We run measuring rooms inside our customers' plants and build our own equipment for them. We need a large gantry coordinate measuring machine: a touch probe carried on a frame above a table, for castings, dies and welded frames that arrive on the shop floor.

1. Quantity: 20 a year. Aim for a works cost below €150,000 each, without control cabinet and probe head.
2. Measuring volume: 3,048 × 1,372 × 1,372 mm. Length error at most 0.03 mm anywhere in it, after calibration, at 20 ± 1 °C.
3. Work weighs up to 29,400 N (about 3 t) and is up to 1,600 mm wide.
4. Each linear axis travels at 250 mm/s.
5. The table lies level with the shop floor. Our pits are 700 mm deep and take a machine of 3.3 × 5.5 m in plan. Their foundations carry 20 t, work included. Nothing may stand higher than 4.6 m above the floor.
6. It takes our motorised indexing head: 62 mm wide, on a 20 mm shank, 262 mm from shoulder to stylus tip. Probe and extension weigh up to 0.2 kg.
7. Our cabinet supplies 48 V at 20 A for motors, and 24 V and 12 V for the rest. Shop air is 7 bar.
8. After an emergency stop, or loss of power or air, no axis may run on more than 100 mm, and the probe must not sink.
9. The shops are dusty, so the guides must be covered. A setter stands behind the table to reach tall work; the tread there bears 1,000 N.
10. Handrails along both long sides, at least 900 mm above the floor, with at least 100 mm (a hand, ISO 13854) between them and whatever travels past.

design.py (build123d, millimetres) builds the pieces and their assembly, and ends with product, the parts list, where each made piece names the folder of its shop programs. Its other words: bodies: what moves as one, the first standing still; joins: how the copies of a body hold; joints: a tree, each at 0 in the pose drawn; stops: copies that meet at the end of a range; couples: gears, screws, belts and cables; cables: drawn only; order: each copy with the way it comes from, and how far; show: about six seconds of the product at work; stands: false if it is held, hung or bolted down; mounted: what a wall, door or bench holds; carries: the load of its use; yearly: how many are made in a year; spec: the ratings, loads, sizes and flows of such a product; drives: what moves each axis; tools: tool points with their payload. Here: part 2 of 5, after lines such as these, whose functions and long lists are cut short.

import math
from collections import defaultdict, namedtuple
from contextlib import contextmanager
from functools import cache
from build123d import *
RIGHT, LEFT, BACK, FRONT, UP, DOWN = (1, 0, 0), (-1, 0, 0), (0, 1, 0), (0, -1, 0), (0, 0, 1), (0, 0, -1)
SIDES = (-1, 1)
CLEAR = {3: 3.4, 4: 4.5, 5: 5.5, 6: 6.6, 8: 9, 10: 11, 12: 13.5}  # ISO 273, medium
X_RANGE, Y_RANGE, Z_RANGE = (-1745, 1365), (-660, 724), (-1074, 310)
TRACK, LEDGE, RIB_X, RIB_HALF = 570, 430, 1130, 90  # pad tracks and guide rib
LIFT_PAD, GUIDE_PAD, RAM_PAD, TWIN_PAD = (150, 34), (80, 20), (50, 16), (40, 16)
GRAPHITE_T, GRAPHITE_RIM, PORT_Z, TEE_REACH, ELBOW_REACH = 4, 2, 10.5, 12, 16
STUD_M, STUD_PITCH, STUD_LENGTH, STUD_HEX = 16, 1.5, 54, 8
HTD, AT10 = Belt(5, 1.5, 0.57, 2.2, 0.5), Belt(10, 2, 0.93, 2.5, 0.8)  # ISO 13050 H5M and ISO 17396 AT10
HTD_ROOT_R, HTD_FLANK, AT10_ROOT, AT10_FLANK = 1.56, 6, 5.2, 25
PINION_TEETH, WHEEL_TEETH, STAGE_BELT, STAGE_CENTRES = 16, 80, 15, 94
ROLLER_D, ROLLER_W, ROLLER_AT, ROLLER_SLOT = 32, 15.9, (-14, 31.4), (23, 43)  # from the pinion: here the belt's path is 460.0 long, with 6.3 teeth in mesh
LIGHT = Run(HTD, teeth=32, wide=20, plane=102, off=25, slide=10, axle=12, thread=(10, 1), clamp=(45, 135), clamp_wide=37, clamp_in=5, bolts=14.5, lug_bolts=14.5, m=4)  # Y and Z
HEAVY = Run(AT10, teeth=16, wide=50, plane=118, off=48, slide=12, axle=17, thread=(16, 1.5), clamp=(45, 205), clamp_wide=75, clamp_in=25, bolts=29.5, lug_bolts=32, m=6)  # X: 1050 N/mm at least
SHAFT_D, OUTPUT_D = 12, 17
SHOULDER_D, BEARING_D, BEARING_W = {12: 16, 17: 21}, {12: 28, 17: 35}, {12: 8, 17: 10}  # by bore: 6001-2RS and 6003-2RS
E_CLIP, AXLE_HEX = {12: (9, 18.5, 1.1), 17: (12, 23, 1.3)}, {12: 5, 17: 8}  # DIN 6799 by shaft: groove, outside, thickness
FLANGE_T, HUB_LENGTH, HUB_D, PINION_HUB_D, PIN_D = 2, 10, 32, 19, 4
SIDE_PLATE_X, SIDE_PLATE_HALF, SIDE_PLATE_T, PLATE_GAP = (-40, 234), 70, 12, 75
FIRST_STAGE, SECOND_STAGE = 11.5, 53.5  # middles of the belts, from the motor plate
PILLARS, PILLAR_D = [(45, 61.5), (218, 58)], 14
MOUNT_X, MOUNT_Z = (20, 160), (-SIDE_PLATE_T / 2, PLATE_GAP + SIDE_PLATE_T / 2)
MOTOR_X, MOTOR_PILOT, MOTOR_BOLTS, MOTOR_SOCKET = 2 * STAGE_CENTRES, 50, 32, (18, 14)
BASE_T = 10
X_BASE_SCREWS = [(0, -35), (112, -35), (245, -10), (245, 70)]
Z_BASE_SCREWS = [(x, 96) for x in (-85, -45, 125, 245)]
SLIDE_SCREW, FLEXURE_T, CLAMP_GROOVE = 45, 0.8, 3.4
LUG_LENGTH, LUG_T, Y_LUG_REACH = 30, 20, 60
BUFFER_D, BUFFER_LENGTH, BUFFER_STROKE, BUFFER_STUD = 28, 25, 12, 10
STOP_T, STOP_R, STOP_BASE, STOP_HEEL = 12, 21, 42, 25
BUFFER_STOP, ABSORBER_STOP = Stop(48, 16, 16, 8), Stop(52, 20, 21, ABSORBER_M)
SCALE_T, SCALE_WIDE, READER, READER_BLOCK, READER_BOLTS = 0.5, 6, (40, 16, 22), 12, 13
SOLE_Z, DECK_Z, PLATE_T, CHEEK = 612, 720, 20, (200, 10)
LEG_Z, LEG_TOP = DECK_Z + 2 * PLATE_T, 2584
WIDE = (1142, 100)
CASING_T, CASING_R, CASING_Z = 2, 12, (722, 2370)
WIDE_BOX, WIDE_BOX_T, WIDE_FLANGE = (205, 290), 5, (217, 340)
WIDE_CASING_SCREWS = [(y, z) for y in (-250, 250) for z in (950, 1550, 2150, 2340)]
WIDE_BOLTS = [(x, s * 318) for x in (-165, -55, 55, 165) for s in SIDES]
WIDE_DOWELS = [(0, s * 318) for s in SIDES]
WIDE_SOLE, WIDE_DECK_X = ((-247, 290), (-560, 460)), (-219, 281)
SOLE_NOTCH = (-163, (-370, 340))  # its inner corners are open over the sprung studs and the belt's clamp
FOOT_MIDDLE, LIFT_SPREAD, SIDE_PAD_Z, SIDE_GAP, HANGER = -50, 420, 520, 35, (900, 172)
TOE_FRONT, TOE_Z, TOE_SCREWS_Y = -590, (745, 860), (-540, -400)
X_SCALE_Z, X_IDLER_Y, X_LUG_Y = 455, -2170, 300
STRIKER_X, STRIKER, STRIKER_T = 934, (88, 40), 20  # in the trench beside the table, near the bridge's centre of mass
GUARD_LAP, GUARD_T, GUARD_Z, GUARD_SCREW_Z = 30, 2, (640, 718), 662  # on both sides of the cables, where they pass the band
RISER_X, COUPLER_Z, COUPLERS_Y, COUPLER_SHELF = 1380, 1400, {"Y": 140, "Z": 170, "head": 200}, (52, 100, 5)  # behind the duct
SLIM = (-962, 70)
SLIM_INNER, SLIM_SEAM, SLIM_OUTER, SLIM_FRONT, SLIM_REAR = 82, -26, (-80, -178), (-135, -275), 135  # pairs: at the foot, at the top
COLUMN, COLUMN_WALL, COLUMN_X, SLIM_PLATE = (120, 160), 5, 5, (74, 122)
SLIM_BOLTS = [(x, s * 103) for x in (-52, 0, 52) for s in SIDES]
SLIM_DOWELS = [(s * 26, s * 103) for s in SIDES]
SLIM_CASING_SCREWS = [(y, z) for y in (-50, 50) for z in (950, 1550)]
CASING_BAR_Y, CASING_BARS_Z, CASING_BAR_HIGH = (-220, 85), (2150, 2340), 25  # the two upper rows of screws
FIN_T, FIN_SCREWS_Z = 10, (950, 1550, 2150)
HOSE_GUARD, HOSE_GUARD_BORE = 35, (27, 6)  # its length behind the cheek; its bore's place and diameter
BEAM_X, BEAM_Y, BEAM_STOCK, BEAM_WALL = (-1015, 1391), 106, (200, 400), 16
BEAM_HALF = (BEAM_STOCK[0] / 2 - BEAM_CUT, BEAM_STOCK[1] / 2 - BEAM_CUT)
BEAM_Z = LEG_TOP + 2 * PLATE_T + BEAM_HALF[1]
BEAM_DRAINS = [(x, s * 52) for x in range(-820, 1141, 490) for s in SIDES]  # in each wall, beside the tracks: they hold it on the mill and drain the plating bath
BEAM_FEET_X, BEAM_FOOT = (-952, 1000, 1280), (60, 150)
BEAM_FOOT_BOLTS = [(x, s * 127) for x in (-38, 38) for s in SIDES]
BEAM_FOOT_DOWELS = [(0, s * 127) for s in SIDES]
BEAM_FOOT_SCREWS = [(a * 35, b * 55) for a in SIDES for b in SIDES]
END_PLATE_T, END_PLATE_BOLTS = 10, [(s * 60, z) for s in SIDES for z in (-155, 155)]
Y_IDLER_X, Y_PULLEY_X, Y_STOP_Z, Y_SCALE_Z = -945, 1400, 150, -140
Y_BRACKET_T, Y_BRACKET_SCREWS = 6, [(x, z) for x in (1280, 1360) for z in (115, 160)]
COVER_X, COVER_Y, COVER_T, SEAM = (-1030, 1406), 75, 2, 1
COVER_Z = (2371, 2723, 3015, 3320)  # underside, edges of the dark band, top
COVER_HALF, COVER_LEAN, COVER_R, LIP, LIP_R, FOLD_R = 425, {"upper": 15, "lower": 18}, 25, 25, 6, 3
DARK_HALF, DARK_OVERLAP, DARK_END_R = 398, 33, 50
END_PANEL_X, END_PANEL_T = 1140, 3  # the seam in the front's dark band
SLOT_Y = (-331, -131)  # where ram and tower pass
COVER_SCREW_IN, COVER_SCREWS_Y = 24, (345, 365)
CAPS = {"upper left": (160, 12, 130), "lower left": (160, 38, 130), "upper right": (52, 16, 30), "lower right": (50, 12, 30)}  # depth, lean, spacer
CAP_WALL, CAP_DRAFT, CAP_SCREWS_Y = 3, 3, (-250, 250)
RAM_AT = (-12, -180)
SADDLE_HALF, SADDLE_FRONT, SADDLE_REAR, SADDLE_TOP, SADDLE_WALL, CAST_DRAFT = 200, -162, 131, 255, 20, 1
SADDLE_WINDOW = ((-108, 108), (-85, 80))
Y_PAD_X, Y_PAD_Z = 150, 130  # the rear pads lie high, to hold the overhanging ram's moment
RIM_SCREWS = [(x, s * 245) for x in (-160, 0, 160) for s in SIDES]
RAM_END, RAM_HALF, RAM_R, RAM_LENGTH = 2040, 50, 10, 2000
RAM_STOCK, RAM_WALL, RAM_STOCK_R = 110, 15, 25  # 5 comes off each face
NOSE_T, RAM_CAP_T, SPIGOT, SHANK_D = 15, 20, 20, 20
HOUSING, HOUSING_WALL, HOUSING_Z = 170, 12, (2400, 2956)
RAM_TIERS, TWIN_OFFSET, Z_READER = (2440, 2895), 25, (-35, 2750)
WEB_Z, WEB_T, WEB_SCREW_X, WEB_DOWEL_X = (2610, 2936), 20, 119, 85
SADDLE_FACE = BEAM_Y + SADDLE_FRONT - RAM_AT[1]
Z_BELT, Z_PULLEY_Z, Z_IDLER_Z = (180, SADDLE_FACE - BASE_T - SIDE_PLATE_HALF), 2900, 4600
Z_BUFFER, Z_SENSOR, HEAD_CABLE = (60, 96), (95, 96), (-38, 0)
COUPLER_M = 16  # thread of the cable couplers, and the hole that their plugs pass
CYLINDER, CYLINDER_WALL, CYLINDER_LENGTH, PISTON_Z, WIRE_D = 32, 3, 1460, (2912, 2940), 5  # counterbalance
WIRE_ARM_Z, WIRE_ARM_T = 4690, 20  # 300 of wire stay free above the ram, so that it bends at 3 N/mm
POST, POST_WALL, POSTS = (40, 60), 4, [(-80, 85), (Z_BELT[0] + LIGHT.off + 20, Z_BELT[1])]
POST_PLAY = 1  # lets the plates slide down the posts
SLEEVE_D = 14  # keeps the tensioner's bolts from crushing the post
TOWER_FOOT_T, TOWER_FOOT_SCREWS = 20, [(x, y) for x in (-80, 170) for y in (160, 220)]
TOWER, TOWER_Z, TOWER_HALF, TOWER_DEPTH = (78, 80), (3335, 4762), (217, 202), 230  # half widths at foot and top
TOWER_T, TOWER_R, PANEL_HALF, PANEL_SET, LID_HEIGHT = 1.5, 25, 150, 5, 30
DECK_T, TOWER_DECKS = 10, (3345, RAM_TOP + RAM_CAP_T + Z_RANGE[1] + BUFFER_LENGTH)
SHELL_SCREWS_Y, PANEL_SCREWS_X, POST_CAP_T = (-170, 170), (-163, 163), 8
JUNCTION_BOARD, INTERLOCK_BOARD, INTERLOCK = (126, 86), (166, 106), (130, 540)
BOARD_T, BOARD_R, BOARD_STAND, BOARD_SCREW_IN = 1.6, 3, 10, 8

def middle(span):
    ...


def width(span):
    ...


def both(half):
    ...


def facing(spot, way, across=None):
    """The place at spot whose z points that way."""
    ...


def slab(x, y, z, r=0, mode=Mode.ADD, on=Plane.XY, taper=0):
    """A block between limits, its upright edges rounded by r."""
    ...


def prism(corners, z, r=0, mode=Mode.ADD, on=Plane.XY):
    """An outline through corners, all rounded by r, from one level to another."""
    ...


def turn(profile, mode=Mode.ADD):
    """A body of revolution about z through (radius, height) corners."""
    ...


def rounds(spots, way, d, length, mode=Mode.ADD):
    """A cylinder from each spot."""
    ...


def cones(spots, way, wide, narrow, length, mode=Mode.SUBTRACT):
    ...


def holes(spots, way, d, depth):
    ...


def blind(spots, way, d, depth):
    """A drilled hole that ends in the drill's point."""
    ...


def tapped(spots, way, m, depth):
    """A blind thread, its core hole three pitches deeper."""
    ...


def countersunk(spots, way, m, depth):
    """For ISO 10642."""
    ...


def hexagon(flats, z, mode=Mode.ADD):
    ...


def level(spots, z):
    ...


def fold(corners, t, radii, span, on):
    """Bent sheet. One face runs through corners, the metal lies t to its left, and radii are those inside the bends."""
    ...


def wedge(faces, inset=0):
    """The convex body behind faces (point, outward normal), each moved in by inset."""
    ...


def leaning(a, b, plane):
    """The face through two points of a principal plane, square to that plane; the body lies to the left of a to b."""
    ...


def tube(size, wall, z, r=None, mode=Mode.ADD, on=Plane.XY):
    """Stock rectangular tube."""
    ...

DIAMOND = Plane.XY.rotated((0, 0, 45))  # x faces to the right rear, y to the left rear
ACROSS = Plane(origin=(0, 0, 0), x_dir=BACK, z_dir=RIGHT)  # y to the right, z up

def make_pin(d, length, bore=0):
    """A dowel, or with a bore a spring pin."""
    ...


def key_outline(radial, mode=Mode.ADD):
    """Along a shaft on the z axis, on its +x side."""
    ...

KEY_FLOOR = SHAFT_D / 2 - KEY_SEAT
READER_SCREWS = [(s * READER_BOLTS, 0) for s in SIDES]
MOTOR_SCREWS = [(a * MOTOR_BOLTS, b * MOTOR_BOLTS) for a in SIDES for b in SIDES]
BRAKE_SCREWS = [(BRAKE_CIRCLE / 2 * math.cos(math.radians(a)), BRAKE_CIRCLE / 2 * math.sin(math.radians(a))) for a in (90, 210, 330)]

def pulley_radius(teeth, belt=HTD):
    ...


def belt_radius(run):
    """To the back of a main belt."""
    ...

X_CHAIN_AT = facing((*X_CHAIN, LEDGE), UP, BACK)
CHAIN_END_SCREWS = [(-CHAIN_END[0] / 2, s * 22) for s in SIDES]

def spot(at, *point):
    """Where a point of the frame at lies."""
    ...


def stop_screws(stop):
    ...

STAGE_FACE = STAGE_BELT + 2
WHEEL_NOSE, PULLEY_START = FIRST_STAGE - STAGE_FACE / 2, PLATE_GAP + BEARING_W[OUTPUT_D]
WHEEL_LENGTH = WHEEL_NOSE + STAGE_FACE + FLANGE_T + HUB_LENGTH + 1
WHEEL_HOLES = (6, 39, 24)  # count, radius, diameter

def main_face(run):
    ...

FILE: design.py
def groove_outline(belt, r):
    """One groove of a pulley of radius r, on the x axis: round at the root for HTD, flat for AT10, and flared to the rim."""
    root, out = r - belt.depth, r + 0.5
    flank = math.radians(HTD_FLANK if belt is HTD else AT10_FLANK)
    x, y = (root + HTD_ROOT_R * (1 - math.sin(flank)), HTD_ROOT_R * math.cos(flank)) if belt is HTD else (root, AT10_ROOT / 2)
    mouth = y + (out - x) * math.tan(flank)
    with BuildSketch(mode=Mode.PRIVATE) as groove:
        with BuildLine():
            Polyline((x, -y), (out, -mouth), (out, mouth), (x, y))
            ThreePointArc((x, y), (root, 0), (x, -y)) if belt is HTD else Line((x, y), (x, -y))
        make_face()
    return groove.sketch


def toothed(teeth, face, nose, hub, bore, belt=HTD, flanged=True, boss=0):
    """A stock pulley from z = 0: nose, teeth between their flanges, pinned hub. The supplier bores, faces and cross-drills it."""
    r, back, shoulder = pulley_radius(teeth, belt), nose + face, SHOULDER_D[bore]
    end, groove = back + FLANGE_T + HUB_LENGTH, groove_outline(belt, r)
    with BuildSketch(Plane.XY.offset(nose)) as rim:
        Circle(r)
        with PolarLocations(0, teeth):
            add(groove, mode=Mode.SUBTRACT)
        fillet(rim.vertices().filter_by(lambda corner: math.hypot(corner.X, corner.Y) > r - 0.01), belt.tip_r)
    extrude(rim.sketch, face)
    rounds([(0, 0, 0)], UP, shoulder, end + boss)
    rounds([(0, 0, back)], UP, hub, end - back)
    if flanged:
        rounds([(0, 0, nose - FLANGE_T), (0, 0, back)], UP, 2 * r + 6, FLANGE_T)
    holes([(0, 0, 0)], UP, bore, end + boss)
    holes([(0, -hub, end - HUB_LENGTH / 2)], BACK, PIN_D, 2 * hub)


def make_pinion():
    with BuildPart() as pinion:
        toothed(PINION_TEETH, STAGE_FACE, FLANGE_T, PINION_HUB_D, SHAFT_D)
    return pinion.part


def make_wheel(bore):
    with BuildPart() as wheel:
        toothed(WHEEL_TEETH, STAGE_FACE, WHEEL_NOSE, HUB_D, bore, flanged=False, boss=1)
        with PolarLocations(WHEEL_HOLES[1], WHEEL_HOLES[0]):
            Hole(WHEEL_HOLES[2] / 2)
    return wheel.part


def make_drive_pulley(run):
    with BuildPart() as pulley:
        toothed(run.teeth, main_face(run), run.plane - main_face(run) / 2 - PULLEY_START, HUB_D, OUTPUT_D, run.belt)
    return pulley.part


WHEEL_PIN, PINION_PIN = WHEEL_LENGTH - 1 - HUB_LENGTH / 2, STAGE_FACE + 2 * FLANGE_T + HUB_LENGTH / 2
PINION_END, OUTPUT_WHEEL = SECOND_STAGE + STAGE_FACE / 2 + FLANGE_T, PLATE_GAP - WHEEL_LENGTH
LAYSHAFT = (SHAFT_D, (-SIDE_PLATE_T - 26, PLATE_GAP + BEARING_W[SHAFT_D]), (PINION_END, PLATE_GAP))  # diameter, ends and collar


def pulley_pin(run):
    return run.plane + main_face(run) / 2 + FLANGE_T + HUB_LENGTH / 2


def output_shaft_sizes(run):
    return OUTPUT_D, (-BEARING_W[OUTPUT_D], pulley_pin(run) + HUB_LENGTH / 2), (0, OUTPUT_WHEEL)


def shaft(d, ends, collar, pins):
    r, big = d / 2, SHOULDER_D[d] / 2
    turn([(0, ends[0]), (r - 0.5, ends[0]), (r, ends[0] + 0.5), (r, collar[0]), (big, collar[0]), (big, collar[1]), (r, collar[1]), (r, ends[1] - 0.5), (r - 0.5, ends[1]), (0, ends[1])])
    holes([(0, -d, z) for z in pins], BACK, PIN_D, 2 * d)


def make_layshaft():
    """Its tail takes the brake on the Z axis."""
    with BuildPart() as lay:
        shaft(*LAYSHAFT, (WHEEL_PIN, PINION_END - PINION_PIN))
        key_outline((KEY_FLOOR, SHAFT_D), Mode.SUBTRACT)
    return lay.part


def make_output_shaft(run):
    with BuildPart() as output:
        shaft(*output_shaft_sizes(run), (OUTPUT_WHEEL + WHEEL_PIN, pulley_pin(run)))
    return output.part


BEARINGS = {OUTPUT_D: (0, 0), SHAFT_D: (STAGE_CENTRES, 0)}
ROLLERS = {"Long roller post": (MOTOR_X + ROLLER_AT[0], FIRST_STAGE), "Short roller post": (STAGE_CENTRES + ROLLER_AT[0], SECOND_STAGE)}  # place along the plate, and belt


def side_plate(s):
    """Its inner face is z = 0."""
    slab(SIDE_PLATE_X, both(SIDE_PLATE_HALF), (0, s * SIDE_PLATE_T), 12)
    for bore, centre in BEARINGS.items():
        seat, d = level([centre], 0), BEARING_D[bore]
        holes(seat, (0, 0, s), d, BEARING_W[bore])
        cones(seat, (0, 0, s), d + 1, d, 0.5)
        holes(seat, (0, 0, s), d - 4, SIDE_PLATE_T)
    holes(level(PILLARS, 0), (0, 0, s), CLEAR[6], SIDE_PLATE_T)
    tapped([(x, -SIDE_PLATE_HALF, s * SIDE_PLATE_T / 2) for x in MOUNT_X], BACK, 6, 17)


def make_motor_plate():
    with BuildPart() as plate:
        side_plate(-1)
        holes([(MOTOR_X, 0, 0)], DOWN, MOTOR_PILOT, SIDE_PLATE_T)
        holes([(MOTOR_X + x, y, 0) for x, y in MOTOR_SCREWS], DOWN, 5, SIDE_PLATE_T)
        holes([(STAGE_CENTRES + x, y, 0) for x, y in BRAKE_SCREWS], DOWN, 4, SIDE_PLATE_T)
    return plate.part


def make_output_plate():
    """Each stage belt is tensioned by sliding its roller's post along a slot."""
    with BuildPart() as plate:
        side_plate(1)
        with BuildSketch():
            with Locations(*[(x, middle(ROLLER_SLOT)) for x, _ in ROLLERS.values()]):
                SlotOverall(width(ROLLER_SLOT), CLEAR[8], rotation=90)
        extrude(amount=SIDE_PLATE_T, mode=Mode.SUBTRACT)
    return plate.part


def post_shoulder(name):
    return PLATE_GAP - ROLLERS[name][1] - ROLLER_W / 2


def journal(d, start, length):
    """The corners of a bearing's seat with an E-clip's groove behind it, up to the axis."""
    r, clip, (groove, _, t) = d / 2, start + length, E_CLIP[d]
    return [(r, start), (r, clip), (groove / 2, clip), (groove / 2, clip + t + 0.05), (r, clip + t + 0.05), (r, clip + 2.5), (r - 0.5, clip + 3), (0, clip + 3)]


def make_roller_post(name):
    """Its foot, z = 0, lies on the output plate."""
    r, shoulder = SHOULDER_D[SHAFT_D] / 2, post_shoulder(name)
    with BuildPart() as post:
        turn([(0, 0), (r, 0), (r, shoulder), *journal(SHAFT_D, shoulder, ROLLER_W)])
        tapped([(0, 0, 0)], UP, 8, 14)
    return post.part


def make_pillar():
    with BuildPart() as pillar:
        add(make_pin(PILLAR_D, PLATE_GAP))
        tapped([(0, 0, 0)], UP, 6, 16)
        tapped([(0, 0, PLATE_GAP)], DOWN, 6, 16)
    return pillar.part


MOUNT_SCREWS = [(x, z) for x in MOUNT_X for z in MOUNT_Z]


def drive_base(x, y, screws):
    """Lies on z = 0 under a drive, whose axial sizes run along -y."""
    slab(x, (-y[1], -y[0]), (0, BASE_T), 8)
    countersunk([(u, -v, 0) for u, v in MOUNT_SCREWS], UP, 6, BASE_T)
    holes([(u, -v, 0) for u, v in screws], UP, CLEAR[8], BASE_T)


def make_x_base():
    with BuildPart() as base:
        drive_base((-20, 262), (-55, 88), X_BASE_SCREWS)
    return base.part


def make_z_base():
    with BuildPart() as base:
        drive_base((-100, 260), (-18, 109), Z_BASE_SCREWS)
    return base.part


def make_y_bracket():
    """Hangs the Y drive on the beam's front, which is y = 0; x runs from the drive pulley."""
    shelf, t = SIDE_PLATE_HALF, Y_BRACKET_T
    plates = [z - LIGHT.plane - LIGHT.off for z in MOUNT_Z]
    with BuildPart() as bracket:
        fold([(plates[0] - 12, shelf), (0, shelf), (0, 180)], t, [6], (-140, -15), ACROSS)
        slab((-40, MOUNT_X[1] + 18), (plates[0] - 12, plates[1] + 12), (shelf, shelf + t))
        holes([(x, y, shelf) for x in MOUNT_X for y in plates], UP, CLEAR[6], t)
        holes([(x - Y_PULLEY_X, 0, z) for x, z in Y_BRACKET_SCREWS], FRONT, CLEAR[8], t)
    return bracket.part


def idler_half(run):
    return main_face(run) / 2 + FLANGE_T


def make_idler(run):
    """The return pulley: smooth, flanged, on two bearings."""
    r, seat, end, track = pulley_radius(run.teeth, run.belt), BEARING_D[run.axle] / 2, idler_half(run), main_face(run) / 2
    floor = end - BEARING_W[run.axle]
    half = [(seat - 2, floor), (seat, floor), (seat, end - 0.5), (seat + 0.5, end), (r + 3, end), (r + 3, track), (r, track)]
    with BuildPart() as idler:
        turn(half + [(x, -z) for x, z in half[::-1]])
    return idler.part


def axle_seat(run):
    """From the collar to the clip, over the slide's face."""
    return [run.off - run.slide + z for z in both(idler_half(run))]


def make_axle(run):
    """A fine thread holds it in the slide, and an E-clip keeps the idler on."""
    (m, pitch), (collar, clip), tip, flats = run.thread, axle_seat(run), 0.5 - run.slide, AXLE_HEX[run.axle]
    relief, shoulder, end = m / 2 - 0.8 * pitch, SHOULDER_D[run.axle] / 2, clip + 3
    with BuildPart() as axle:
        turn([(0, tip), (m / 2 - 0.7, tip), (m / 2, tip + 0.7), (m / 2, -2), (relief, -2), (relief, 0), (shoulder, 0), (shoulder, collar), *journal(run.axle, collar, clip - collar)])
        blind([(0, 0, end)], DOWN, flats, 8)
        hexagon(flats, (end - 5, end), Mode.SUBTRACT)
    return axle.part


SLIDE_END = SLIDE_SCREW + 24


def make_slide(run):
    """The tensioner: a set screw in its end bears on the outer bolt and draws it along its slots."""
    with BuildPart() as slide:
        slab((-SLIDE_SCREW - 20, SLIDE_END), both(20), (0, run.slide), 6)
        with BuildSketch():
            with Locations(*[(s * SLIDE_SCREW, 0) for s in SIDES]):
                SlotOverall(21, 10)
        extrude(amount=run.slide, mode=Mode.SUBTRACT)
        holes([(0, 0, 0)], UP, run.thread[0], run.slide)
        holes([(SLIDE_END, 0, run.slide / 2)], LEFT, 5, 18)
    return slide.part


CLAMP_T, CLAMP_BACK_T = {LIGHT: 10, HEAVY: 15}, 5


def clamp_screws(run):
    return [(x, s * run.bolts) for x in (run.clamp[0] + run.clamp_in, run.clamp[1] - run.clamp_in) for s in SIDES]


def lug_screws(run):
    return [(0, s * run.lug_bolts) for s in SIDES]


def clamp_grooves(run):
    """One for every tooth that lies over the plate."""
    return [x + run.belt.pitch / 2 for x in range(*run.clamp, run.belt.pitch)]


def flexure_half(run):
    return run.clamp_wide / 2 + 1.5


def make_flexure(run):
    """Stiff along the belt and soft across it, so that only the pull reaches the slide."""
    w, root, (start, end) = flexure_half(run), LUG_LENGTH / 2, run.clamp
    edge = [(-10, w), (root, w), (root + 8, w - 6), (start - 8, w - 6), (start, w), (end, w)]
    with BuildPart() as flexure:
        prism([(x, -y) for x, y in edge] + edge[::-1], (0, FLEXURE_T), 3)
        holes(level(clamp_screws(run) + lug_screws(run), 0), UP, CLEAR[run.m], FLEXURE_T)
    return flexure.part


def make_clamp_plate(run):
    """Takes the teeth of both ends of the belt. The heavy one is the standard plate for AT10-50."""
    deep, across = run.belt.depth, both(run.clamp_wide / 2)
    root, flare = (CLAMP_GROOVE / 2, 0) if run.belt is HTD else (AT10_ROOT / 2, deep * math.tan(math.radians(AT10_FLANK)))
    with BuildPart() as plate:
        slab(run.clamp, across, (-CLAMP_T[run], 0))
        for x in clamp_grooves(run):
            prism([(x - root, -deep), (x + root, -deep), (x + root + flare, 0), (x - root - flare, 0)], across, mode=Mode.SUBTRACT, on=Plane.XZ)
        holes(level(clamp_screws(run), 0), DOWN, run.m, CLAMP_T[run])
    return plate.part


def make_clamp_back(run):
    with BuildPart() as back:
        slab(run.clamp, both(run.clamp_wide / 2), (0, CLAMP_BACK_T), 2)
        holes(level(clamp_screws(run), 0), UP, CLEAR[run.m], CLAMP_BACK_T)
    return back.part


LUG_ROOT = LIGHT.off + BEAM_HALF[0] + SADDLE_FRONT  # the saddle's front, from the Y belt


def make_lug(run):
    across = (LUG_ROOT, LUG_ROOT + Y_LUG_REACH) if run is LIGHT else both(flexure_half(run))
    with BuildPart() as lug:
        slab(both(LUG_LENGTH / 2), across, (0, LUG_T), 2)
        tapped(level(lug_screws(run), 0), UP, run.m, 12 if run is LIGHT else 14)
    return lug.part


def make_stop_bracket(stop):
    """Carries a buffer or a shock absorber, and a limit switch; its face is x = 0."""
    with BuildPart() as bracket:
        fold([(-STOP_BASE - STOP_HEEL, 0), (0, 0), (0, stop.height + stop.margin)], STOP_T, [STOP_R], both(stop.spread + stop.margin), Plane.XZ)
        holes(level(stop_screws(stop), 0), UP, CLEAR[8], STOP_T)
        holes([(0, -stop.spread, stop.height)], LEFT, stop.thread, STOP_T)
        holes([(0, stop.spread, stop.height)], LEFT, 12, STOP_T)
    return bracket.part


def make_reader_block():
    with BuildPart() as block:
        slab(both(READER[0] / 2), both(10), (-READER_BLOCK, 0))
        holes(level(READER_SCREWS, 0), DOWN, CLEAR[4], READER_BLOCK)
    return block.part


# ---------------------------------------------------------------- feet, legs and beam: welded steel
# Their bolted faces are milled after welding. The stress relief before that is left out, and each dowel hole is reamed in a jig and not with its mate

RIB = RIB_X - WIDE[0]
HANGER_FACE = RIB_HALF + SIDE_GAP
LIFT_Y = [FOOT_MIDDLE + s * LIFT_SPREAD for s in SIDES]
HOSE_Y = LIFT_SPREAD - LIFT_PAD[0] / 2 - TEE_REACH  # from the foot's middle
SIDE_PAD_Y = HOSE_Y + GUIDE_PAD[0] / 2 + TEE_REACH
CABLE_SLOT = ((255, 295), (-120, 120))
CHEEK_HEIGHT = DECK_Z - SOLE_Z - PLATE_T
WIDE_CHEEKS = [(x, s * (WIDE_FLANGE[1] - 10 - CHEEK[0] / 2)) for x in (WIDE_DECK_X[0] + CHEEK[1] / 2, WIDE_DECK_X[1] - CHEEK[1] / 2) for s in SIDES]
SLIM_CHEEKS = [(s * 60, 0) for s in SIDES]
FOOT_HOSE_Z, FOOT_MANIFOLD_Z = 462, 500
MANIFOLD_SCREWS = [(s * 55, 0) for s in SIDES]
GUARD_X, GUARD_HALF = WIDE[0] + WIDE_CHEEKS[-1][0], WIDE_CHEEKS[-1][1] - CHEEK[0] / 2 + GUARD_LAP
GUARD_SCREWS_Y = both(GUARD_HALF - GUARD_LAP / 2)


def board_screws(size):
    return [(a * (size[0] / 2 - BOARD_SCREW_IN), b * (size[1] / 2 - BOARD_SCREW_IN)) for a in SIDES for b in SIDES]


def make_wide_sole():
    (inner, outer), (front, rear), (notch, (ahead, behind)) = *WIDE_SOLE, SOLE_NOTCH
    with BuildPart() as sole:
        prism([(outer, front), (outer, rear), (notch, rear), (notch, behind), (inner, behind), (inner, ahead), (notch, ahead), (notch, front)], (0, PLATE_T), 10)
        holes([(RIB, y, 0) for y in LIFT_Y], UP, STUD_M, PLATE_T)
        holes([spot(X_CHAIN_AT, x, y, 0) - Vector(*WIDE, LEDGE) for x, y in CHAIN_END_SCREWS], UP, CLEAR[5], PLATE_T)
        for y in ((-400, -80), (-20, 300)):
            slab((RIB - 95, RIB + 95), y, (0, PLATE_T), 40, Mode.SUBTRACT)
        slab((CABLE_SLOT[0][0], outer + 20), CABLE_SLOT[1], (0, PLATE_T), 10, Mode.SUBTRACT)
    return sole.part


def make_striker():
    """Stands out from the inner hanger, and meets the shock absorbers."""
    with BuildPart() as striker:
        slab((-STRIKER[0], 0), both(STRIKER[1] / 2), both(STRIKER_T / 2))
    return striker.part


def make_cable_guard():
    """From cheek to cheek; y is up."""
    with BuildPart() as guard:
        slab(both(GUARD_HALF), [z - GUARD_SCREW_Z for z in GUARD_Z], both(GUARD_T / 2), 5)
        holes([(y, 0, -GUARD_T / 2) for y in GUARD_SCREWS_Y], UP, CLEAR[5], GUARD_T)
    return guard.part


def make_hanger():
    """Carries two of the pads that grip the rib; it hangs from y = 0, and x runs from the foot's middle."""
    half, deep = HANGER[0] / 2, HANGER[1]
    with BuildPart() as hanger:
        prism([(-half, 0), (-half, 45 - deep), (45 - half, -deep), (half - 45, -deep), (half, 45 - deep), (half, 0)], (0, PLATE_T))
        holes([(s * SIDE_PAD_Y, SIDE_PAD_Z - SOLE_Z, 0) for s in SIDES], UP, STUD_M, PLATE_T)
        holes([(s * HOSE_Y, FOOT_HOSE_Z - SOLE_Z, 0) for s in SIDES], UP, 16, PLATE_T)
        holes([(SIDE_PAD_Y + x, X_SCALE_Z - SOLE_Z, 0) for x, _ in READER_SCREWS], UP, CLEAR[4], PLATE_T)
        holes([(x, FOOT_MANIFOLD_Z - SOLE_Z, 0) for x, _ in MANIFOLD_SCREWS], UP, 5, PLATE_T)
        for s in SIDES:
            slab((s * 110, s * 280), (-120, -45), (0, PLATE_T), 25, Mode.SUBTRACT)
    return hanger.part


def make_cheek():
    with BuildPart() as cheek:
        slab(both(CHEEK[0] / 2), (0, CHEEK_HEIGHT), both(CHEEK[1] / 2))
        holes([(x, GUARD_SCREW_Z - SOLE_Z - PLATE_T, -CHEEK[1] / 2) for x in both((CHEEK[0] - GUARD_LAP) / 2)], UP, CLEAR[5], CHEEK[1])
    return cheek.part


def make_hose_guard():
    """Lengthens the slim foot's inner cheek, and takes the lift pad's hose through the slit beside the band."""
    with BuildPart() as guard:
        slab(both(CHEEK[1] / 2), (0, HOSE_GUARD), (0, CHEEK_HEIGHT))
        holes([(0, HOSE_GUARD_BORE[0], 0)], UP, HOSE_GUARD_BORE[1], CHEEK_HEIGHT)
    return guard.part


def make_wide_deck():
    """The leg stands on it, and its two arms carry the toe."""
    with BuildPart() as deck:
        slab(WIDE_DECK_X, both(WIDE_FLANGE[1]), (0, PLATE_T), 3)
        for s in SIDES:
            arm = -WIDE_DECK_X[0]
            slab((s * (arm - 30), s * arm), (TOE_FRONT + 25, 0), (0, PLATE_T))
            tapped([(s * arm, y, PLATE_T / 2 + 2) for y in TOE_SCREWS_Y], (-s, 0, 0), 5, 12)
        slab(both(150), both(230), (0, PLATE_T), 40, Mode.SUBTRACT)
        slab((CABLE_SLOT[0][0], WIDE_DECK_X[1] + 20), CABLE_SLOT[1], (0, PLATE_T), 10, Mode.SUBTRACT)
        holes(level(WIDE_BOLTS, 0), UP, 12, PLATE_T)
        holes(level(WIDE_DOWELS, 0), UP, 10, PLATE_T)
    return deck.part


def make_wide_flange():
    with BuildPart() as flange:
        slab(both(WIDE_FLANGE[0]), both(WIDE_FLANGE[1]), (0, PLATE_T), 12)
        slab(both(160), both(245), (0, PLATE_T), 40, Mode.SUBTRACT)
        holes(level(WIDE_BOLTS, 0), UP, CLEAR[12], PLATE_T)
        holes(level(WIDE_DOWELS, 0), UP, 10, PLATE_T)
    return flange.part


def make_wide_channel():
    """Two of these, welded edge to edge, are the wide leg."""
    x, y = WIDE_BOX
    with BuildPart() as channel:
        fold([(x, 0), (x, y), (-x, y), (-x, 0)], WIDE_BOX_T, [WIDE_BOX_T] * 2, (0, LEG_TOP - LEG_Z), Plane.XY)
        for s in SIDES:
            holes([(s * x, v, z - LEG_Z) for v, z in WIDE_CASING_SCREWS if v > 0], (-s, 0, 0), 5, WIDE_BOX_T)
    return channel.part


def make_coupler_shelf():
    """Stands out from the leg's outer wall, x = 0; the cables of the X chain end at its couplers."""
    deep, long, t = COUPLER_SHELF
    with BuildPart() as shelf:
        slab((0, deep), both(long / 2), (0, t))
        fillet(shelf.edges().filter_by(Axis.Z).group_by(Axis.X)[-1], 8)
        holes([(RISER_X - WIDE[0] - WIDE_BOX[0], y - COUPLERS_Y["Z"], 0) for y in COUPLERS_Y.values()], UP, COUPLER_M + 0.5, t)
    return shelf.part


BRIDGE_BOARD = (-10, 235)  # on the wide leg's cap


def beam_foot_holes(feet, centre):
    for d, spots in ((12, BEAM_FOOT_BOLTS), (10, BEAM_FOOT_DOWELS)):
        holes([(foot + x - centre[0], BEAM_Y + y - centre[1], 0) for foot in feet for x, y in spots], UP, d, PLATE_T)


def make_wide_cap():
    with BuildPart() as cap:
        slab(both(WIDE_FLANGE[0]), both(WIDE_BOX[1] + 12), (0, PLATE_T), 12)
        slab(both(160), (-250, -170), (0, PLATE_T), 30, Mode.SUBTRACT)
        slab(both(55), (-120, 140), (0, PLATE_T), 30, Mode.SUBTRACT)
        beam_foot_holes(BEAM_FEET_X[1:], WIDE)
        holes([(BRIDGE_BOARD[0] + x, BRIDGE_BOARD[1] + y, 0) for x, y in board_screws(JUNCTION_BOARD)], UP, 4, PLATE_T)
    return cap.part


def make_slim_sole():
    with BuildPart() as sole:
        slab(both(SLIM_PLATE[0]), both(CHEEK[0] / 2 + 10), (0, PLATE_T), 10)
        holes([(0, 0, 0)], UP, STUD_M, PLATE_T)
    return sole.part


def slim_plate(bolt):
    slab(both(SLIM_PLATE[0]), both(SLIM_PLATE[1]), (0, PLATE_T), 10)
    holes(level(SLIM_BOLTS, 0), UP, bolt, PLATE_T)
    holes(level(SLIM_DOWELS, 0), UP, 10, PLATE_T)
    holes([(0, 0, 0)], UP, 50, PLATE_T)  # vent; the stud is set from the tunnel's mouth


def make_slim_deck():
    with BuildPart() as deck:
        slim_plate(12)
    return deck.part


def make_slim_flange():
    with BuildPart() as flange:
        slim_plate(CLEAR[12])
    return flange.part


def make_column():
    with BuildPart() as column:
        tube(COLUMN, COLUMN_WALL, (0, LEG_TOP - LEG_Z))
        holes([(COLUMN[0] / 2, y, z - LEG_Z) for y, z in SLIM_CASING_SCREWS], LEFT, 5, COLUMN_WALL)
    return column.part


CASING_BAR_T = SLIM_INNER - CASING_T - COLUMN_X - COLUMN[0] / 2


def make_casing_bar():
    """Lies across the column and carries the top of the inner casing."""
    with BuildPart() as bar:
        slab((CASING_BAR_Y[0] - 12, CASING_BAR_Y[1] + 12), both(CASING_BAR_HIGH / 2), (0, CASING_BAR_T), 5)
        holes([(y, 0, 0) for y in CASING_BAR_Y], UP, 5, CASING_BAR_T)
    return bar.part


SLIM_OUTER_FACE = leaning((SLIM_OUTER[1], CASING_Z[1]), (SLIM_OUTER[0], CASING_Z[0]), Plane.XZ)


def slim_outer(z, inset=0):
    """A point of the slim leg's leaning face, or so far behind it."""
    share = (z - CASING_Z[0]) / width(CASING_Z)
    return Vector(SLIM_OUTER[0] + share * width(SLIM_OUTER), 0, z) - SLIM_OUTER_FACE[1] * inset


def make_fin():
    """Stiffens the column sideways and carries the outer casing."""
    root, top, shift = COLUMN_X - COLUMN[0] / 2, CASING_Z[1] - 10, Vector(0, 0, -LEG_Z)
    low, high = (slim_outer(z, CASING_T) + shift for z in (LEG_Z + 30, top))
    with BuildPart() as fin:
        prism([(root, low.Z), (root, high.Z), (high.X, high.Z), (low.X, low.Z)], both(FIN_T / 2), on=Plane.XZ)
        tapped([slim_outer(z, CASING_T) + shift for z in FIN_SCREWS_Z], -SLIM_OUTER_FACE[1], 5, 12)
    return fin.part


def make_slim_cap():
    with BuildPart() as cap:
        slab((-62, 76), (BEAM_Y - SLIM[1] - BEAM_FOOT[1], BEAM_Y - SLIM[1] + BEAM_FOOT[1]), (0, PLATE_T), 8)
        beam_foot_holes(BEAM_FEET_X[:1], SLIM)
        holes([(0, 0, 0)], UP, 50, PLATE_T)  # vent
    return cap.part


Y_STOPS = [facing((RAM_AT[0] + Y_RANGE[k] + s * (SADDLE_HALF + BUFFER_LENGTH), BEAM_Y + BEAM_HALF[0], BEAM_Z + Y_STOP_Z), BACK, (-s, 0, 0)) for k, s in enumerate(SIDES)]


def make_beam():
    """Its four faces are milled, ground and hard chromed as dry tracks for the pads."""
    centre = Vector(0, BEAM_Y, BEAM_Z)
    with BuildPart() as beam:
        tube(BEAM_STOCK, BEAM_WALL, BEAM_X, on=ACROSS)
        slab(BEAM_X, both(BEAM_HALF[0]), both(BEAM_HALF[1]), mode=Mode.INTERSECT)
        front = [(Y_IDLER_X + s * SLIDE_SCREW, 0) for s in SIDES] + Y_BRACKET_SCREWS
        holes([(x, -BEAM_HALF[0], z) for x, z in front], BACK, 8, BEAM_WALL)
        holes([spot(at, x, y, 0) - centre for at in Y_STOPS for x, y in stop_screws(BUFFER_STOP)], FRONT, 8, BEAM_WALL)
        holes([(foot + x, y, -BEAM_HALF[1]) for foot in BEAM_FEET_X for x, y in BEAM_FOOT_SCREWS], UP, 10, BEAM_WALL)
        holes([(x, -BEAM_HALF[0], z) for x, z in BEAM_DRAINS], BACK, CLEAR[6], 2 * BEAM_HALF[0])
        holes(level(BEAM_DRAINS, -BEAM_HALF[1]), UP, CLEAR[6], 2 * BEAM_HALF[1])
    return beam.part


def make_beam_foot():
    """Screwed under the finished beam."""
    with BuildPart() as foot:
        slab(both(BEAM_FOOT[0]), both(BEAM_FOOT[1]), (0, PLATE_T), 8)
        holes(level(BEAM_FOOT_BOLTS, 0), UP, CLEAR[12], PLATE_T)
        holes(level(BEAM_FOOT_DOWELS, 0), UP, 10, PLATE_T)
        countersunk(level(BEAM_FOOT_SCREWS, 0), UP, 10, PLATE_T)
    return foot.part

def make_beam_end():
    with BuildPart() as end:
        slab(both(BEAM_HALF[0] - 4), both(BEAM_HALF[1] - 4), (0, END_PLATE_T), 12)
        slab(both(45), both(110), (0, END_PLATE_T), 40, Mode.SUBTRACT)
        holes(level(END_PLATE_BOLTS, 0), UP, 8, END_PLATE_T)
    return end.part


# ---------------------------------------------------------------- carriage

SADDLE_DEPTH = SADDLE_REAR - SADDLE_FRONT
FRONT_FACE = Plane(origin=(0, SADDLE_FRONT, 0), x_dir=RIGHT, z_dir=FRONT)
Z_DRIVE = facing((Z_BELT[0] + LIGHT.plane, Z_BELT[1], Z_PULLEY_Z), LEFT, DOWN)  # from the ram's axis
WEB_SCREWS = [(s * WEB_SCREW_X, z + WEB_T / 2) for s in SIDES for z in WEB_Z]
WEB_DOWELS, DOWEL_LENGTH = [(WEB_DOWEL_X, z + WEB_T / 2) for z in WEB_Z], 36
CARRIAGE_BOARD, CARRIAGE_MANIFOLD = (0, 60), (-178, 0)  # on the saddle's top; on its front
Y_CHAIN_SCREWS = [(s * 14, 36) for s in SIDES]


def saddle_casting(face=0, side=0):
    """A channel that leaves the sand forward; face and side are stock on its front and rim, and on top and bottom."""
    lean = math.tan(math.radians(CAST_DRAFT))
    deep = SADDLE_DEPTH + 2 * face
    front = FRONT_FACE.offset(face)
    slab(both(SADDLE_HALF), both(SADDLE_TOP + side + deep * lean), (0, -deep), on=front, taper=CAST_DRAFT)
    inside, floor, rim = SADDLE_TOP - SADDLE_WALL, SADDLE_FRONT + SADDLE_WALL, SADDLE_REAR + 20
    with BuildSketch(ACROSS.offset(-SADDLE_HALF)) as room:
        root, mouth = inside - (SADDLE_REAR - floor) * lean, inside + (rim - SADDLE_REAR) * lean
        Polygon((floor, -root), (rim, -mouth), (rim, mouth), (floor, root), align=None)
        fillet(room.vertices().group_by(Axis.X)[0], 10)
    extrude(room.sketch, 2 * SADDLE_HALF, dir=RIGHT, mode=Mode.SUBTRACT)
    slab(*SADDLE_WINDOW, (0, -SADDLE_WALL - 2 * face - 1), 25, Mode.SUBTRACT, front, -2 * CAST_DRAFT)


def make_saddle():
    """Cast aluminium; it wraps three faces of the beam."""
    with BuildPart() as saddle:
        saddle_casting()
        slab(both(SADDLE_HALF), (SADDLE_FRONT, SADDLE_REAR), both(SADDLE_TOP), mode=Mode.INTERSECT)
        holes([(a * Y_PAD_X, SADDLE_FRONT, b * Y_PAD_Z) for a in SIDES for b in SIDES], BACK, STUD_M, SADDLE_WALL)
        for s in SIDES:
            holes([(a * Y_PAD_X, 0, s * SADDLE_TOP) for a in SIDES], (0, 0, -s), STUD_M, 2 * SADDLE_WALL)
        base = [spot(Z_DRIVE, x, 0, z) for x, z in Z_BASE_SCREWS]
        holes([(x, SADDLE_FRONT, z - BEAM_Z) for x, z in WEB_SCREWS + [(p.X, p.Z) for p in base]], BACK, 8, SADDLE_WALL)
        holes([(x, SADDLE_FRONT, z - BEAM_Z) for x, z in WEB_DOWELS], BACK, 10, SADDLE_WALL)
        holes([(CARRIAGE_MANIFOLD[0], SADDLE_FRONT, CARRIAGE_MANIFOLD[1] + x) for x, _ in MANIFOLD_SCREWS], BACK, 5, SADDLE_WALL)
        holes([(x, y + RAM_AT[1] - BEAM_Y, SADDLE_TOP) for x, y in TOWER_FOOT_SCREWS], DOWN, 8, 2 * SADDLE_WALL)
        tapped([(CARRIAGE_BOARD[0] + x, CARRIAGE_BOARD[1] + y, SADDLE_TOP) for x, y in board_screws(JUNCTION_BOARD)], DOWN, 4, 9)
        tapped([(x, SADDLE_REAR, z) for x, z in RIM_SCREWS], FRONT, 8, 19)
    return saddle.part


def make_saddle_back():
    """Closes the saddle; y is up."""
    with BuildPart() as back:
        slab(both(SADDLE_HALF), both(SADDLE_TOP), (-SADDLE_WALL, 0), 6)
        for half, y in ((110, (80, 210)), (150, (-110, -5)), (150, (-215, -170))):
            slab(both(half), y, (-SADDLE_WALL, 0), 20, Mode.SUBTRACT)
        holes([(s * Y_PAD_X, Y_PAD_Z, 0) for s in SIDES], DOWN, STUD_M, SADDLE_WALL)
        holes(level(RIM_SCREWS, 0), DOWN, CLEAR[8], SADDLE_WALL)
        holes([(x, Y_SCALE_Z, 0) for x, _ in READER_SCREWS], DOWN, CLEAR[4], SADDLE_WALL)
        holes(level(Y_CHAIN_SCREWS, 0), DOWN, 6, SADDLE_WALL)
    return back.part


RAM_HOSE = RAM_PAD[0] / 2 + TEE_REACH
RAM_HOSE_Z = (RAM_TIERS[0] + RAM_HOSE, RAM_TIERS[1] - RAM_HOSE)
# Face (0 right rear, 1 left rear, 2 left front, 3 right front), offset, height, side of its hose, springs; the twins keep the ram from turning
RAM_PADS = [*[(1, s * TWIN_OFFSET, RAM_HOSE_Z[0] - TWIN_PAD[0] / 2 - TEE_REACH, 1, None) for s in SIDES], *[(k, 0, RAM_TIERS[0], 1, "Light" if k > 1 else None) for k in (0, 2, 3)],
            *[(k, 0, RAM_TIERS[1], -1, "Light" if k > 1 else None) for k in range(4)]]
RAM_HOSE_HOLE = -40  # along the left front face


def ram_face(k):
    """The frame whose x points out through face k of the ram."""
    return Rot(0, 0, 45 + 90 * k)


def make_housing():
    with BuildPart() as housing:
        tube((HOUSING, HOUSING), HOUSING_WALL, (0, width(HOUSING_Z)))
        walls = [(k, offset, z, STUD_M) for k, offset, z, _, _ in RAM_PADS] + [(2, RAM_HOSE_HOLE, z, 14) for z in RAM_HOSE_Z]
        walls += [(0, Z_READER[0], Z_READER[1] + x, CLEAR[4]) for x, _ in READER_SCREWS] + [(0, Z_READER[0], Z_READER[1] + 50, 14)]
        for k, offset, z, d in walls:
            face = Rot(0, 0, 90 * k)
            holes([spot(face, HOUSING / 2, offset, z - HOUSING_Z[0])], spot(face, *LEFT), d, HOUSING_WALL)
    return housing.part


def make_web(stock=0):
    """Two of these, welded on, bolt and dowel the housing to the saddle; the upper one carries the ram's lower stop. Their seats are milled in line."""
    ear, cheek = WEB_SCREW_X + 9, WEB_SCREW_X - 9
    side = [(ear, SADDLE_FACE + stock), (ear, SADDLE_FACE - 20), (cheek, SADDLE_FACE - 20), (cheek, 45), (cheek - 30, 15)]
    with BuildPart() as web:
        prism([(-x, y) for x, y in side] + side[::-1], (0, WEB_T))
        blind([(WEB_DOWEL_X, SADDLE_FACE, WEB_T / 2)], FRONT, 10, DOWEL_LENGTH / 2 + 2)
        slab(both(HOUSING / 2), both(HOUSING / 2), (0, WEB_T), 2 * HOUSING_WALL, Mode.SUBTRACT, DIAMOND)
        holes([(s * WEB_SCREW_X, SADDLE_FACE, WEB_T / 2) for s in SIDES], FRONT, CLEAR[8], 20)
        holes([(*Z_BUFFER, 0)], UP, 8, WEB_T)
        holes([(*Z_SENSOR, 0)], UP, 12, WEB_T)
    return web.part


# ---------------------------------------------------------------- ram and counterbalance

RAM_SCREW_Z = SPIGOT / 2
BORE_HALF = RAM_STOCK / 2 - RAM_WALL


def ram_outline(z, on):
    slab(both(RAM_HALF), both(RAM_HALF), z, RAM_R, on=on)


def spigot(z, on):
    """Goes into the ram's end, and is tapped for its four screws."""
    slab(both(BORE_HALF - 0.2), both(BORE_HALF - 0.2), z, RAM_STOCK_R - RAM_WALL, on=on)
    for way in (on.x_dir, on.y_dir, -on.x_dir, -on.y_dir):
        tapped([way * (BORE_HALF - 0.2) + Vector(0, 0, middle(z))], -way, 5, 12)


def make_ram():
    """Milled and ground on all four faces, and hard anodised."""
    with BuildPart() as ram:
        tube((RAM_STOCK, RAM_STOCK), RAM_WALL, (0, RAM_LENGTH), RAM_STOCK_R)
        slab(both(RAM_HALF), both(RAM_HALF), (0, RAM_LENGTH), mode=Mode.INTERSECT)
        for way in (RIGHT, BACK, LEFT, FRONT):
            countersunk([Vector(way) * -RAM_HALF + Vector(0, 0, z) for z in (RAM_SCREW_Z, RAM_LENGTH - RAM_SCREW_Z)], way, 5, RAM_WALL)
    return ram.part


def make_ram_nose():
    """Takes the head's shank of 20."""
    with BuildPart() as nose:
        ram_outline((0, NOSE_T), Plane.XY)
        spigot((NOSE_T, NOSE_T + SPIGOT), Plane.XY)
        holes([(0, 0, 0)], UP, SHANK_D, NOSE_T + SPIGOT)
        holes([DIAMOND.to_local_coords(Vector(HEAD_CABLE))], UP, COUPLER_M, NOSE_T + SPIGOT)
        holes([(RAM_HALF, 0, NOSE_T / 2)], LEFT, 8, RAM_HALF)
    return nose.part


ARM_EDGE = Z_BELT[1] - belt_radius(LIGHT) - FLEXURE_T
BALANCE_PORT, GLAND_M = (12, RAM_CAP_T / 2), 10


def make_ram_cap():
    """Closes ram and cylinder. Its arm takes the belt's flexure and its wing meets the buffers."""
    arm, wing = Z_BELT[0] + flexure_half(LIGHT), Z_BUFFER[1] + 14
    with BuildPart() as cap:
        ram_outline((0, RAM_CAP_T), DIAMOND)
        prism([(20, -40), (arm, ARM_EDGE - 26), (arm, ARM_EDGE), (Z_SENSOR[0] + 13, ARM_EDGE), (Z_SENSOR[0] + 13, wing), (Z_BUFFER[0] - 16, wing), (Z_BUFFER[0] - 16, 55), (0, 30)], (0, RAM_CAP_T), 6)
        fillet(cap.edges().filter_by(Axis.Z).filter_by(lambda e: e.is_interior), 6)
        spigot((-SPIGOT, 0), DIAMOND)
        holes([(0, 0, -SPIGOT)], UP, CYLINDER + 2 * CYLINDER_WALL + 0.1, SPIGOT - 5)
        holes([(0, 0, -SPIGOT)], UP, GLAND_M, SPIGOT + RAM_CAP_T)
        holes([(*HEAD_CABLE, -SPIGOT)], UP, COUPLER_M, SPIGOT + RAM_CAP_T)  # M16 x 1.5
        tapped([(Z_BELT[0] + y, ARM_EDGE, RAM_CAP_T / 2) for _, y in lug_screws(LIGHT)], FRONT, 4, 12)
        port, inward = spot(ram_face(2), RAM_HALF, 0, BALANCE_PORT[1]), spot(ram_face(2), -1, 0, 0)
        blind([port], inward, GLAND_M - 1, RAM_HALF - BALANCE_PORT[0])
        holes([port], inward, GLAND_M, 9)  # M10 x 1
        blind([spot(ram_face(2), BALANCE_PORT[0], 0, -5)], UP, 6, 5 + BALANCE_PORT[1])
    return cap.part


def make_cylinder():
    """Drawn precision tube, open below."""
    with BuildPart() as cylinder:
        rounds([(0, 0, 0)], DOWN, CYLINDER + 2 * CYLINDER_WALL, CYLINDER_LENGTH)
        holes([(0, 0, 0)], DOWN, CYLINDER, CYLINDER_LENGTH)
    return cylinder.part


SEAL_Z, SEAL_GROOVE = 9, (13.8, 3.4)  # radius and width


def make_piston():
    """Hangs still on its wire; the air above it lifts the ram."""
    r, high, groove, (below, above) = CYLINDER / 2 - 0.1, width(PISTON_Z), SEAL_GROOVE[0], [SEAL_Z + z for z in both(SEAL_GROOVE[1] / 2)]
    with BuildPart() as piston:
        turn([(0, 0), (r - 1, 0), (r, 1), (r, below), (groove, below), (groove, above), (r, above), (r, high - 1), (r - 1, high), (0, high)])
        tapped([(0, 0, high)], DOWN, 5, 15)
    return piston.part


WIRE_Z, WIRE_THREAD, WIRE_WASHER_T = (PISTON_Z[1] - 12, WIRE_ARM_Z + WIRE_ARM_T + 15), (14, 50), 1.2


def make_wire():
    """Threaded M5 at both ends."""
    with BuildPart() as wire:
        rounds([(0, 0, 0)], UP, WIRE_D, width(WIRE_Z))
    return wire.part


def make_gland():
    """M10 x 1; the wire slides through its long, close bore, which bleeds a little air."""
    bore = WIRE_D / 2 + 0.05
    with BuildPart() as gland:
        turn([(bore, -16), (4.3, -16), (5, -15.3), (5, -2), (4.2, -2), (4.2, 0), (bore, 0)])
        hexagon(14, (0, 5))
        holes([(0, 0, 0)], UP, 2 * bore, 5)
    return gland.part


# ---------------------------------------------------------------- tower frame: welded aluminium

POST_Z = (BEAM_Z + SADDLE_TOP + TOWER_FOOT_T, TOWER_Z[1] + LID_HEIGHT - CAP_WALL - POST_CAP_T)
DECK_DEPTH = TOWER_DEPTH - PANEL_SET - TOWER_T


def tower_half(z):
    return TOWER_HALF[0] + width(TOWER_HALF) * (z - TOWER_Z[0]) / width(TOWER_Z)


def make_tower_foot():
    (lx, ly), (rx, ry), land = *POSTS, (POST[0] / 2 + 8, POST[1] / 2 + 8)
    inner = Z_BELT[0] + flexure_half(LIGHT) + 1.5
    with BuildPart() as foot:
        prism([(lx - land[0], ly - land[1]), (lx + land[0], ly - land[1]), (lx + land[0], SADDLE_FACE), (inner, SADDLE_FACE), (inner, ry - land[1]), (rx + land[0], ry - land[1]),
               (rx + land[0], 240), (lx - land[0], 240)], (0, TOWER_FOOT_T), 5)
        holes(level(TOWER_FOOT_SCREWS, 0), UP, CLEAR[8], TOWER_FOOT_T)
        holes(level(POSTS, 0), UP, 20, TOWER_FOOT_T)  # vents
    return foot.part


def make_tower_post():
    with BuildPart() as post:
        tube(POST, POST_WALL, (0, width(POST_Z)))
        for way, d in ((RIGHT, CLEAR[8]), (LEFT, SLEEVE_D + 0.5)):
            holes([(-way[0] * POST[0] / 2, 0, Z_IDLER_Z + s * SLIDE_SCREW - POST_Z[0]) for s in SIDES], way, d, POST_WALL)
    return post.part


def make_post_cap():
    with BuildPart() as cap:
        slab(both(POST[0] / 2 - 2), both(POST[1] / 2 - 2), (0, POST_CAP_T), 6)
        holes([(0, 0, 0)], UP, 5, POST_CAP_T)
    return cap.part


def post_hole(x, y, thickness):
    """For welding, the plate is clamped against the post's right and rear faces; the play lies at the other two."""
    slab((x - POST[0] / 2 - POST_PLAY, x + POST[0] / 2), (y - POST[1] / 2 - POST_PLAY, y + POST[1] / 2), (0, thickness), 2 * POST_WALL, Mode.SUBTRACT)


def tower_deck(z):
    """A frame round the posts, to whose edges the tower's covers are screwed."""
    half, mid = tower_half(z + DECK_T) - TOWER_T, DECK_T / 2
    slab((TOWER[0] - half, TOWER[0] + half), (TOWER[1] - DECK_DEPTH, TOWER[1] + DECK_DEPTH), (0, DECK_T), TOWER_R)
    slab((TOWER[0] - half + 40, TOWER[0] + half - 40), (150, TOWER[1] + DECK_DEPTH - 40), (0, DECK_T), 25, Mode.SUBTRACT)
    for x, y in POSTS:
        post_hole(x, y, DECK_T)
    for s in SIDES:
        tapped([(TOWER[0] + s * half, TOWER[1] + y, mid) for y in SHELL_SCREWS_Y], (-s, 0, 0), 5, 12)
        tapped([(TOWER[0] + x, TOWER[1] + s * DECK_DEPTH, mid) for x in PANEL_SCREWS_X], (0, -s, 0), 5, 12)


def deck_window(rear):
    """For ram, belt and cable loop; it laps the right post."""
    post = POSTS[1][0]
    prism([(-85, -110), (255, -110), (255, -10), (post - 7, -10), (post - 7, 30), (post - 17, 30), *rear], (0, DECK_T), 4, Mode.SUBTRACT)


def make_collar():
    with BuildPart() as collar:
        tower_deck(TOWER_DECKS[0])
        deck_window([(POSTS[1][0] - 17, 122), (-45, 122), (-45, 42), (-85, 42)])
    return collar.part


def make_wire_arm():
    """Reaches from the left post over the ram's axis, and carries the counterbalance wire."""
    x, y = POSTS[0]
    left, right, front, rear = x - POST[0] / 2 - 18, x + POST[0] / 2 + 18, y - POST[1] / 2 - 18, y + POST[1] / 2 + 18
    with BuildPart() as arm:
        prism([(left, rear), (left, front), (-10, -18), (18, -18), (18, 10), (right, rear)], (0, WIRE_ARM_T), 8)
        post_hole(x, y, WIRE_ARM_T)
        holes([(0, 0, 0)], UP, CLEAR[8], WIRE_ARM_T)  # wide, so that the wire can be set plumb over its gland
    return arm.part


def make_head_plate():
    """Carries the ram's upper stop."""
    with BuildPart() as plate:
        tower_deck(TOWER_DECKS[1])
        deck_window([(POSTS[1][0] - 17, 85), (150, 85), (150, 25), (-85, 25)])
        holes([(*Z_BUFFER, 0)], UP, 8, DECK_T)
        holes([(*Z_SENSOR, 0)], UP, 12, DECK_T)
    return plate.part


# ---------------------------------------------------------------- covers of the beam

COVER_LENGTH = width(COVER_X) / 2 - SEAM
COVER_SCREWS_X = both(width(COVER_X) / 2 - COVER_SCREW_IN)
DARK_Z = (COVER_Z[1] - DARK_OVERLAP, COVER_Z[2] + DARK_OVERLAP)
DARK_SCREWS_Z = (COVER_Z[1] - 15, COVER_Z[2] + 15)
# The lip's level, the way from there to the far edge, and the height of each pale band
BANDS = {"upper": (COVER_Z[2], 1, COVER_Z[3] - COVER_Z[2]), "lower": (COVER_Z[1], -1, COVER_Z[1] - COVER_Z[0])}


def cover_screws(band, s):
    """Across the top or underside, on the front (-1) or rear (1) cover."""
    return [s * y for y in COVER_SCREWS_Y] + ([SLOT_Y[1] + 45] if band == "upper" and s > 0 else [])


@cache
def make_long_cover(band, s):
    """A pale band of the front (-1) or rear (1); its lip is z = 0."""
    _, way, high = BANDS[band]
    corners = [(s * (COVER_HALF - LIP), 0), (s * COVER_HALF, 0), (s * (COVER_HALF - COVER_LEAN[band]), way * high), (SLOT_Y[s > 0], way * high)]
    radii = [LIP_R - COVER_T, COVER_R - COVER_T]
    if s > 0:
        corners, radii = corners + [(SLOT_Y[1], way * (high - LIP))], radii + [FOLD_R]
    order = s * way
    with BuildPart() as cover:
        fold(corners[::order], COVER_T, radii[::order], both(COVER_LENGTH), ACROSS)
        holes([(x, y, way * high) for x in COVER_SCREWS_X for y in cover_screws(band, s)], (0, 0, -way), CLEAR[5], COVER_T)
        if s > 0:  # the stiffening lip stops short of the bulkheads
            for end in SIDES:
                slab((end * (COVER_LENGTH - 50), end * COVER_LENGTH), (SLOT_Y[1], SLOT_Y[1] + 8), (way * (high - LIP), way * high), mode=Mode.SUBTRACT)
        if band == "lower" and s > 0:  # round the legs
            for x, y in (((COVER_X[0] - 20, SLIM[0] + 72), SLIM[1] + 110), ((WIDE[0] - WIDE_BOX[0] - 7, COVER_X[1] + 20), WIDE[1] + WIDE_BOX[1] + 6)):
                slab([u - middle(COVER_X) for u in x], (SLOT_Y[1] - 20, y - COVER_Y), (-high, LIP - high), 8, Mode.SUBTRACT)
    return cover.part


def make_dark_band():
    """Set back between the pale bands, which hide its screws; its face is y = 0."""
    half, bend = width(DARK_Z) / 2, FOLD_R + COVER_T
    with BuildPart() as band:
        fold([(20, half), (0, half), (0, -half), (20, -half)], COVER_T, [FOLD_R] * 2, both(COVER_LENGTH - 50), ACROSS)
        slab(both(COVER_LENGTH), (0, COVER_T), both(half - bend - 2))
        holes([(x, 0, z - middle(DARK_Z)) for x in COVER_SCREWS_X for z in DARK_SCREWS_Z], BACK, CLEAR[5], COVER_T)
    return band.part


def make_end_panel():
    """Taped onto the right end of the front's dark band; y is up."""
    with BuildPart() as panel:
        slab((0, COVER_X[1] - SEAM - END_PANEL_X), both((COVER_Z[2] - COVER_Z[1]) / 2 - SEAM), (0, END_PANEL_T), 3)
    return panel.part


def make_dark_end():
    """The dark band round the left end."""
    deep, half = CAPS["upper left"][2] + COVER_T, (COVER_Z[2] - COVER_Z[1]) / 2 - 1
    with BuildPart() as end:
        fold([(-SEAM, DARK_HALF), (-deep, DARK_HALF), (-deep, -DARK_HALF), (-SEAM, -DARK_HALF)], COVER_T, [DARK_END_R] * 2, both(half), Plane.XY)
        holes([(-deep, y, 0) for y in CAP_SCREWS_Y], RIGHT, CLEAR[5], COVER_T)
    return end.part


def cap_body(name, inset, past=0):
    """An end cap's outside, or with an inset its room. It rises along z from the seam; y runs from its lip to its far edge."""
    band, (deep, lean, spacer) = name.split()[0], CAPS[name]
    high, draft = BANDS[band][2], math.tan(math.radians(CAP_DRAFT))
    slope = COVER_LEAN[band] / high
    faces = [((0, 0, 0), (0, -1, draft)), ((0, high, 0), (0, 1, draft)), ((0, 0, deep), (0, lean / high, 1)), ((0, 0, SEAM - past - inset), DOWN),
             *[((s * COVER_HALF, 0, 0), (s, slope, draft)) for s in SIDES]]
    with BuildPart() as body:
        add(wedge(faces, inset))
        fillet(body.edges().filter_by(lambda e: e.center().Y > 20 and e.center().Z > SEAM - past + 1), COVER_R - inset)
        fillet(body.edges().filter_by(lambda e: e.center().Y < 20 and e.center().Z > SEAM - past + 1), LIP_R + 2 - inset)
        floor, grow = spacer + CAP_WALL - inset, inset * math.tan(math.radians(30))
        cones([(x, high / 2, floor) for x in CAP_SCREWS_Y], UP, 2 * (14 + grow), 2 * (14 + grow + 40 * math.tan(math.radians(30))), 40)  # wells for the screws
        for kind, r in ((GeomType.ELLIPSE, 7 - inset), (GeomType.CIRCLE, 3 + inset)):
            fillet(ShapeList(edge for well in body.faces().filter_by(GeomType.CONE) for edge in well.edges()).filter_by(kind), r)
    return body.part


@cache
def make_cap(name):
    """Vacuum-formed ABS."""
    with BuildPart() as cap:
        add(cap_body(name, 0))
        add(cap_body(name, CAP_WALL, 5), mode=Mode.SUBTRACT)
        holes([(x, BANDS[name.split()[0]][2] / 2, CAPS[name][2]) for x in CAP_SCREWS_Y], UP, CLEAR[5], CAP_WALL)
    return cap.part
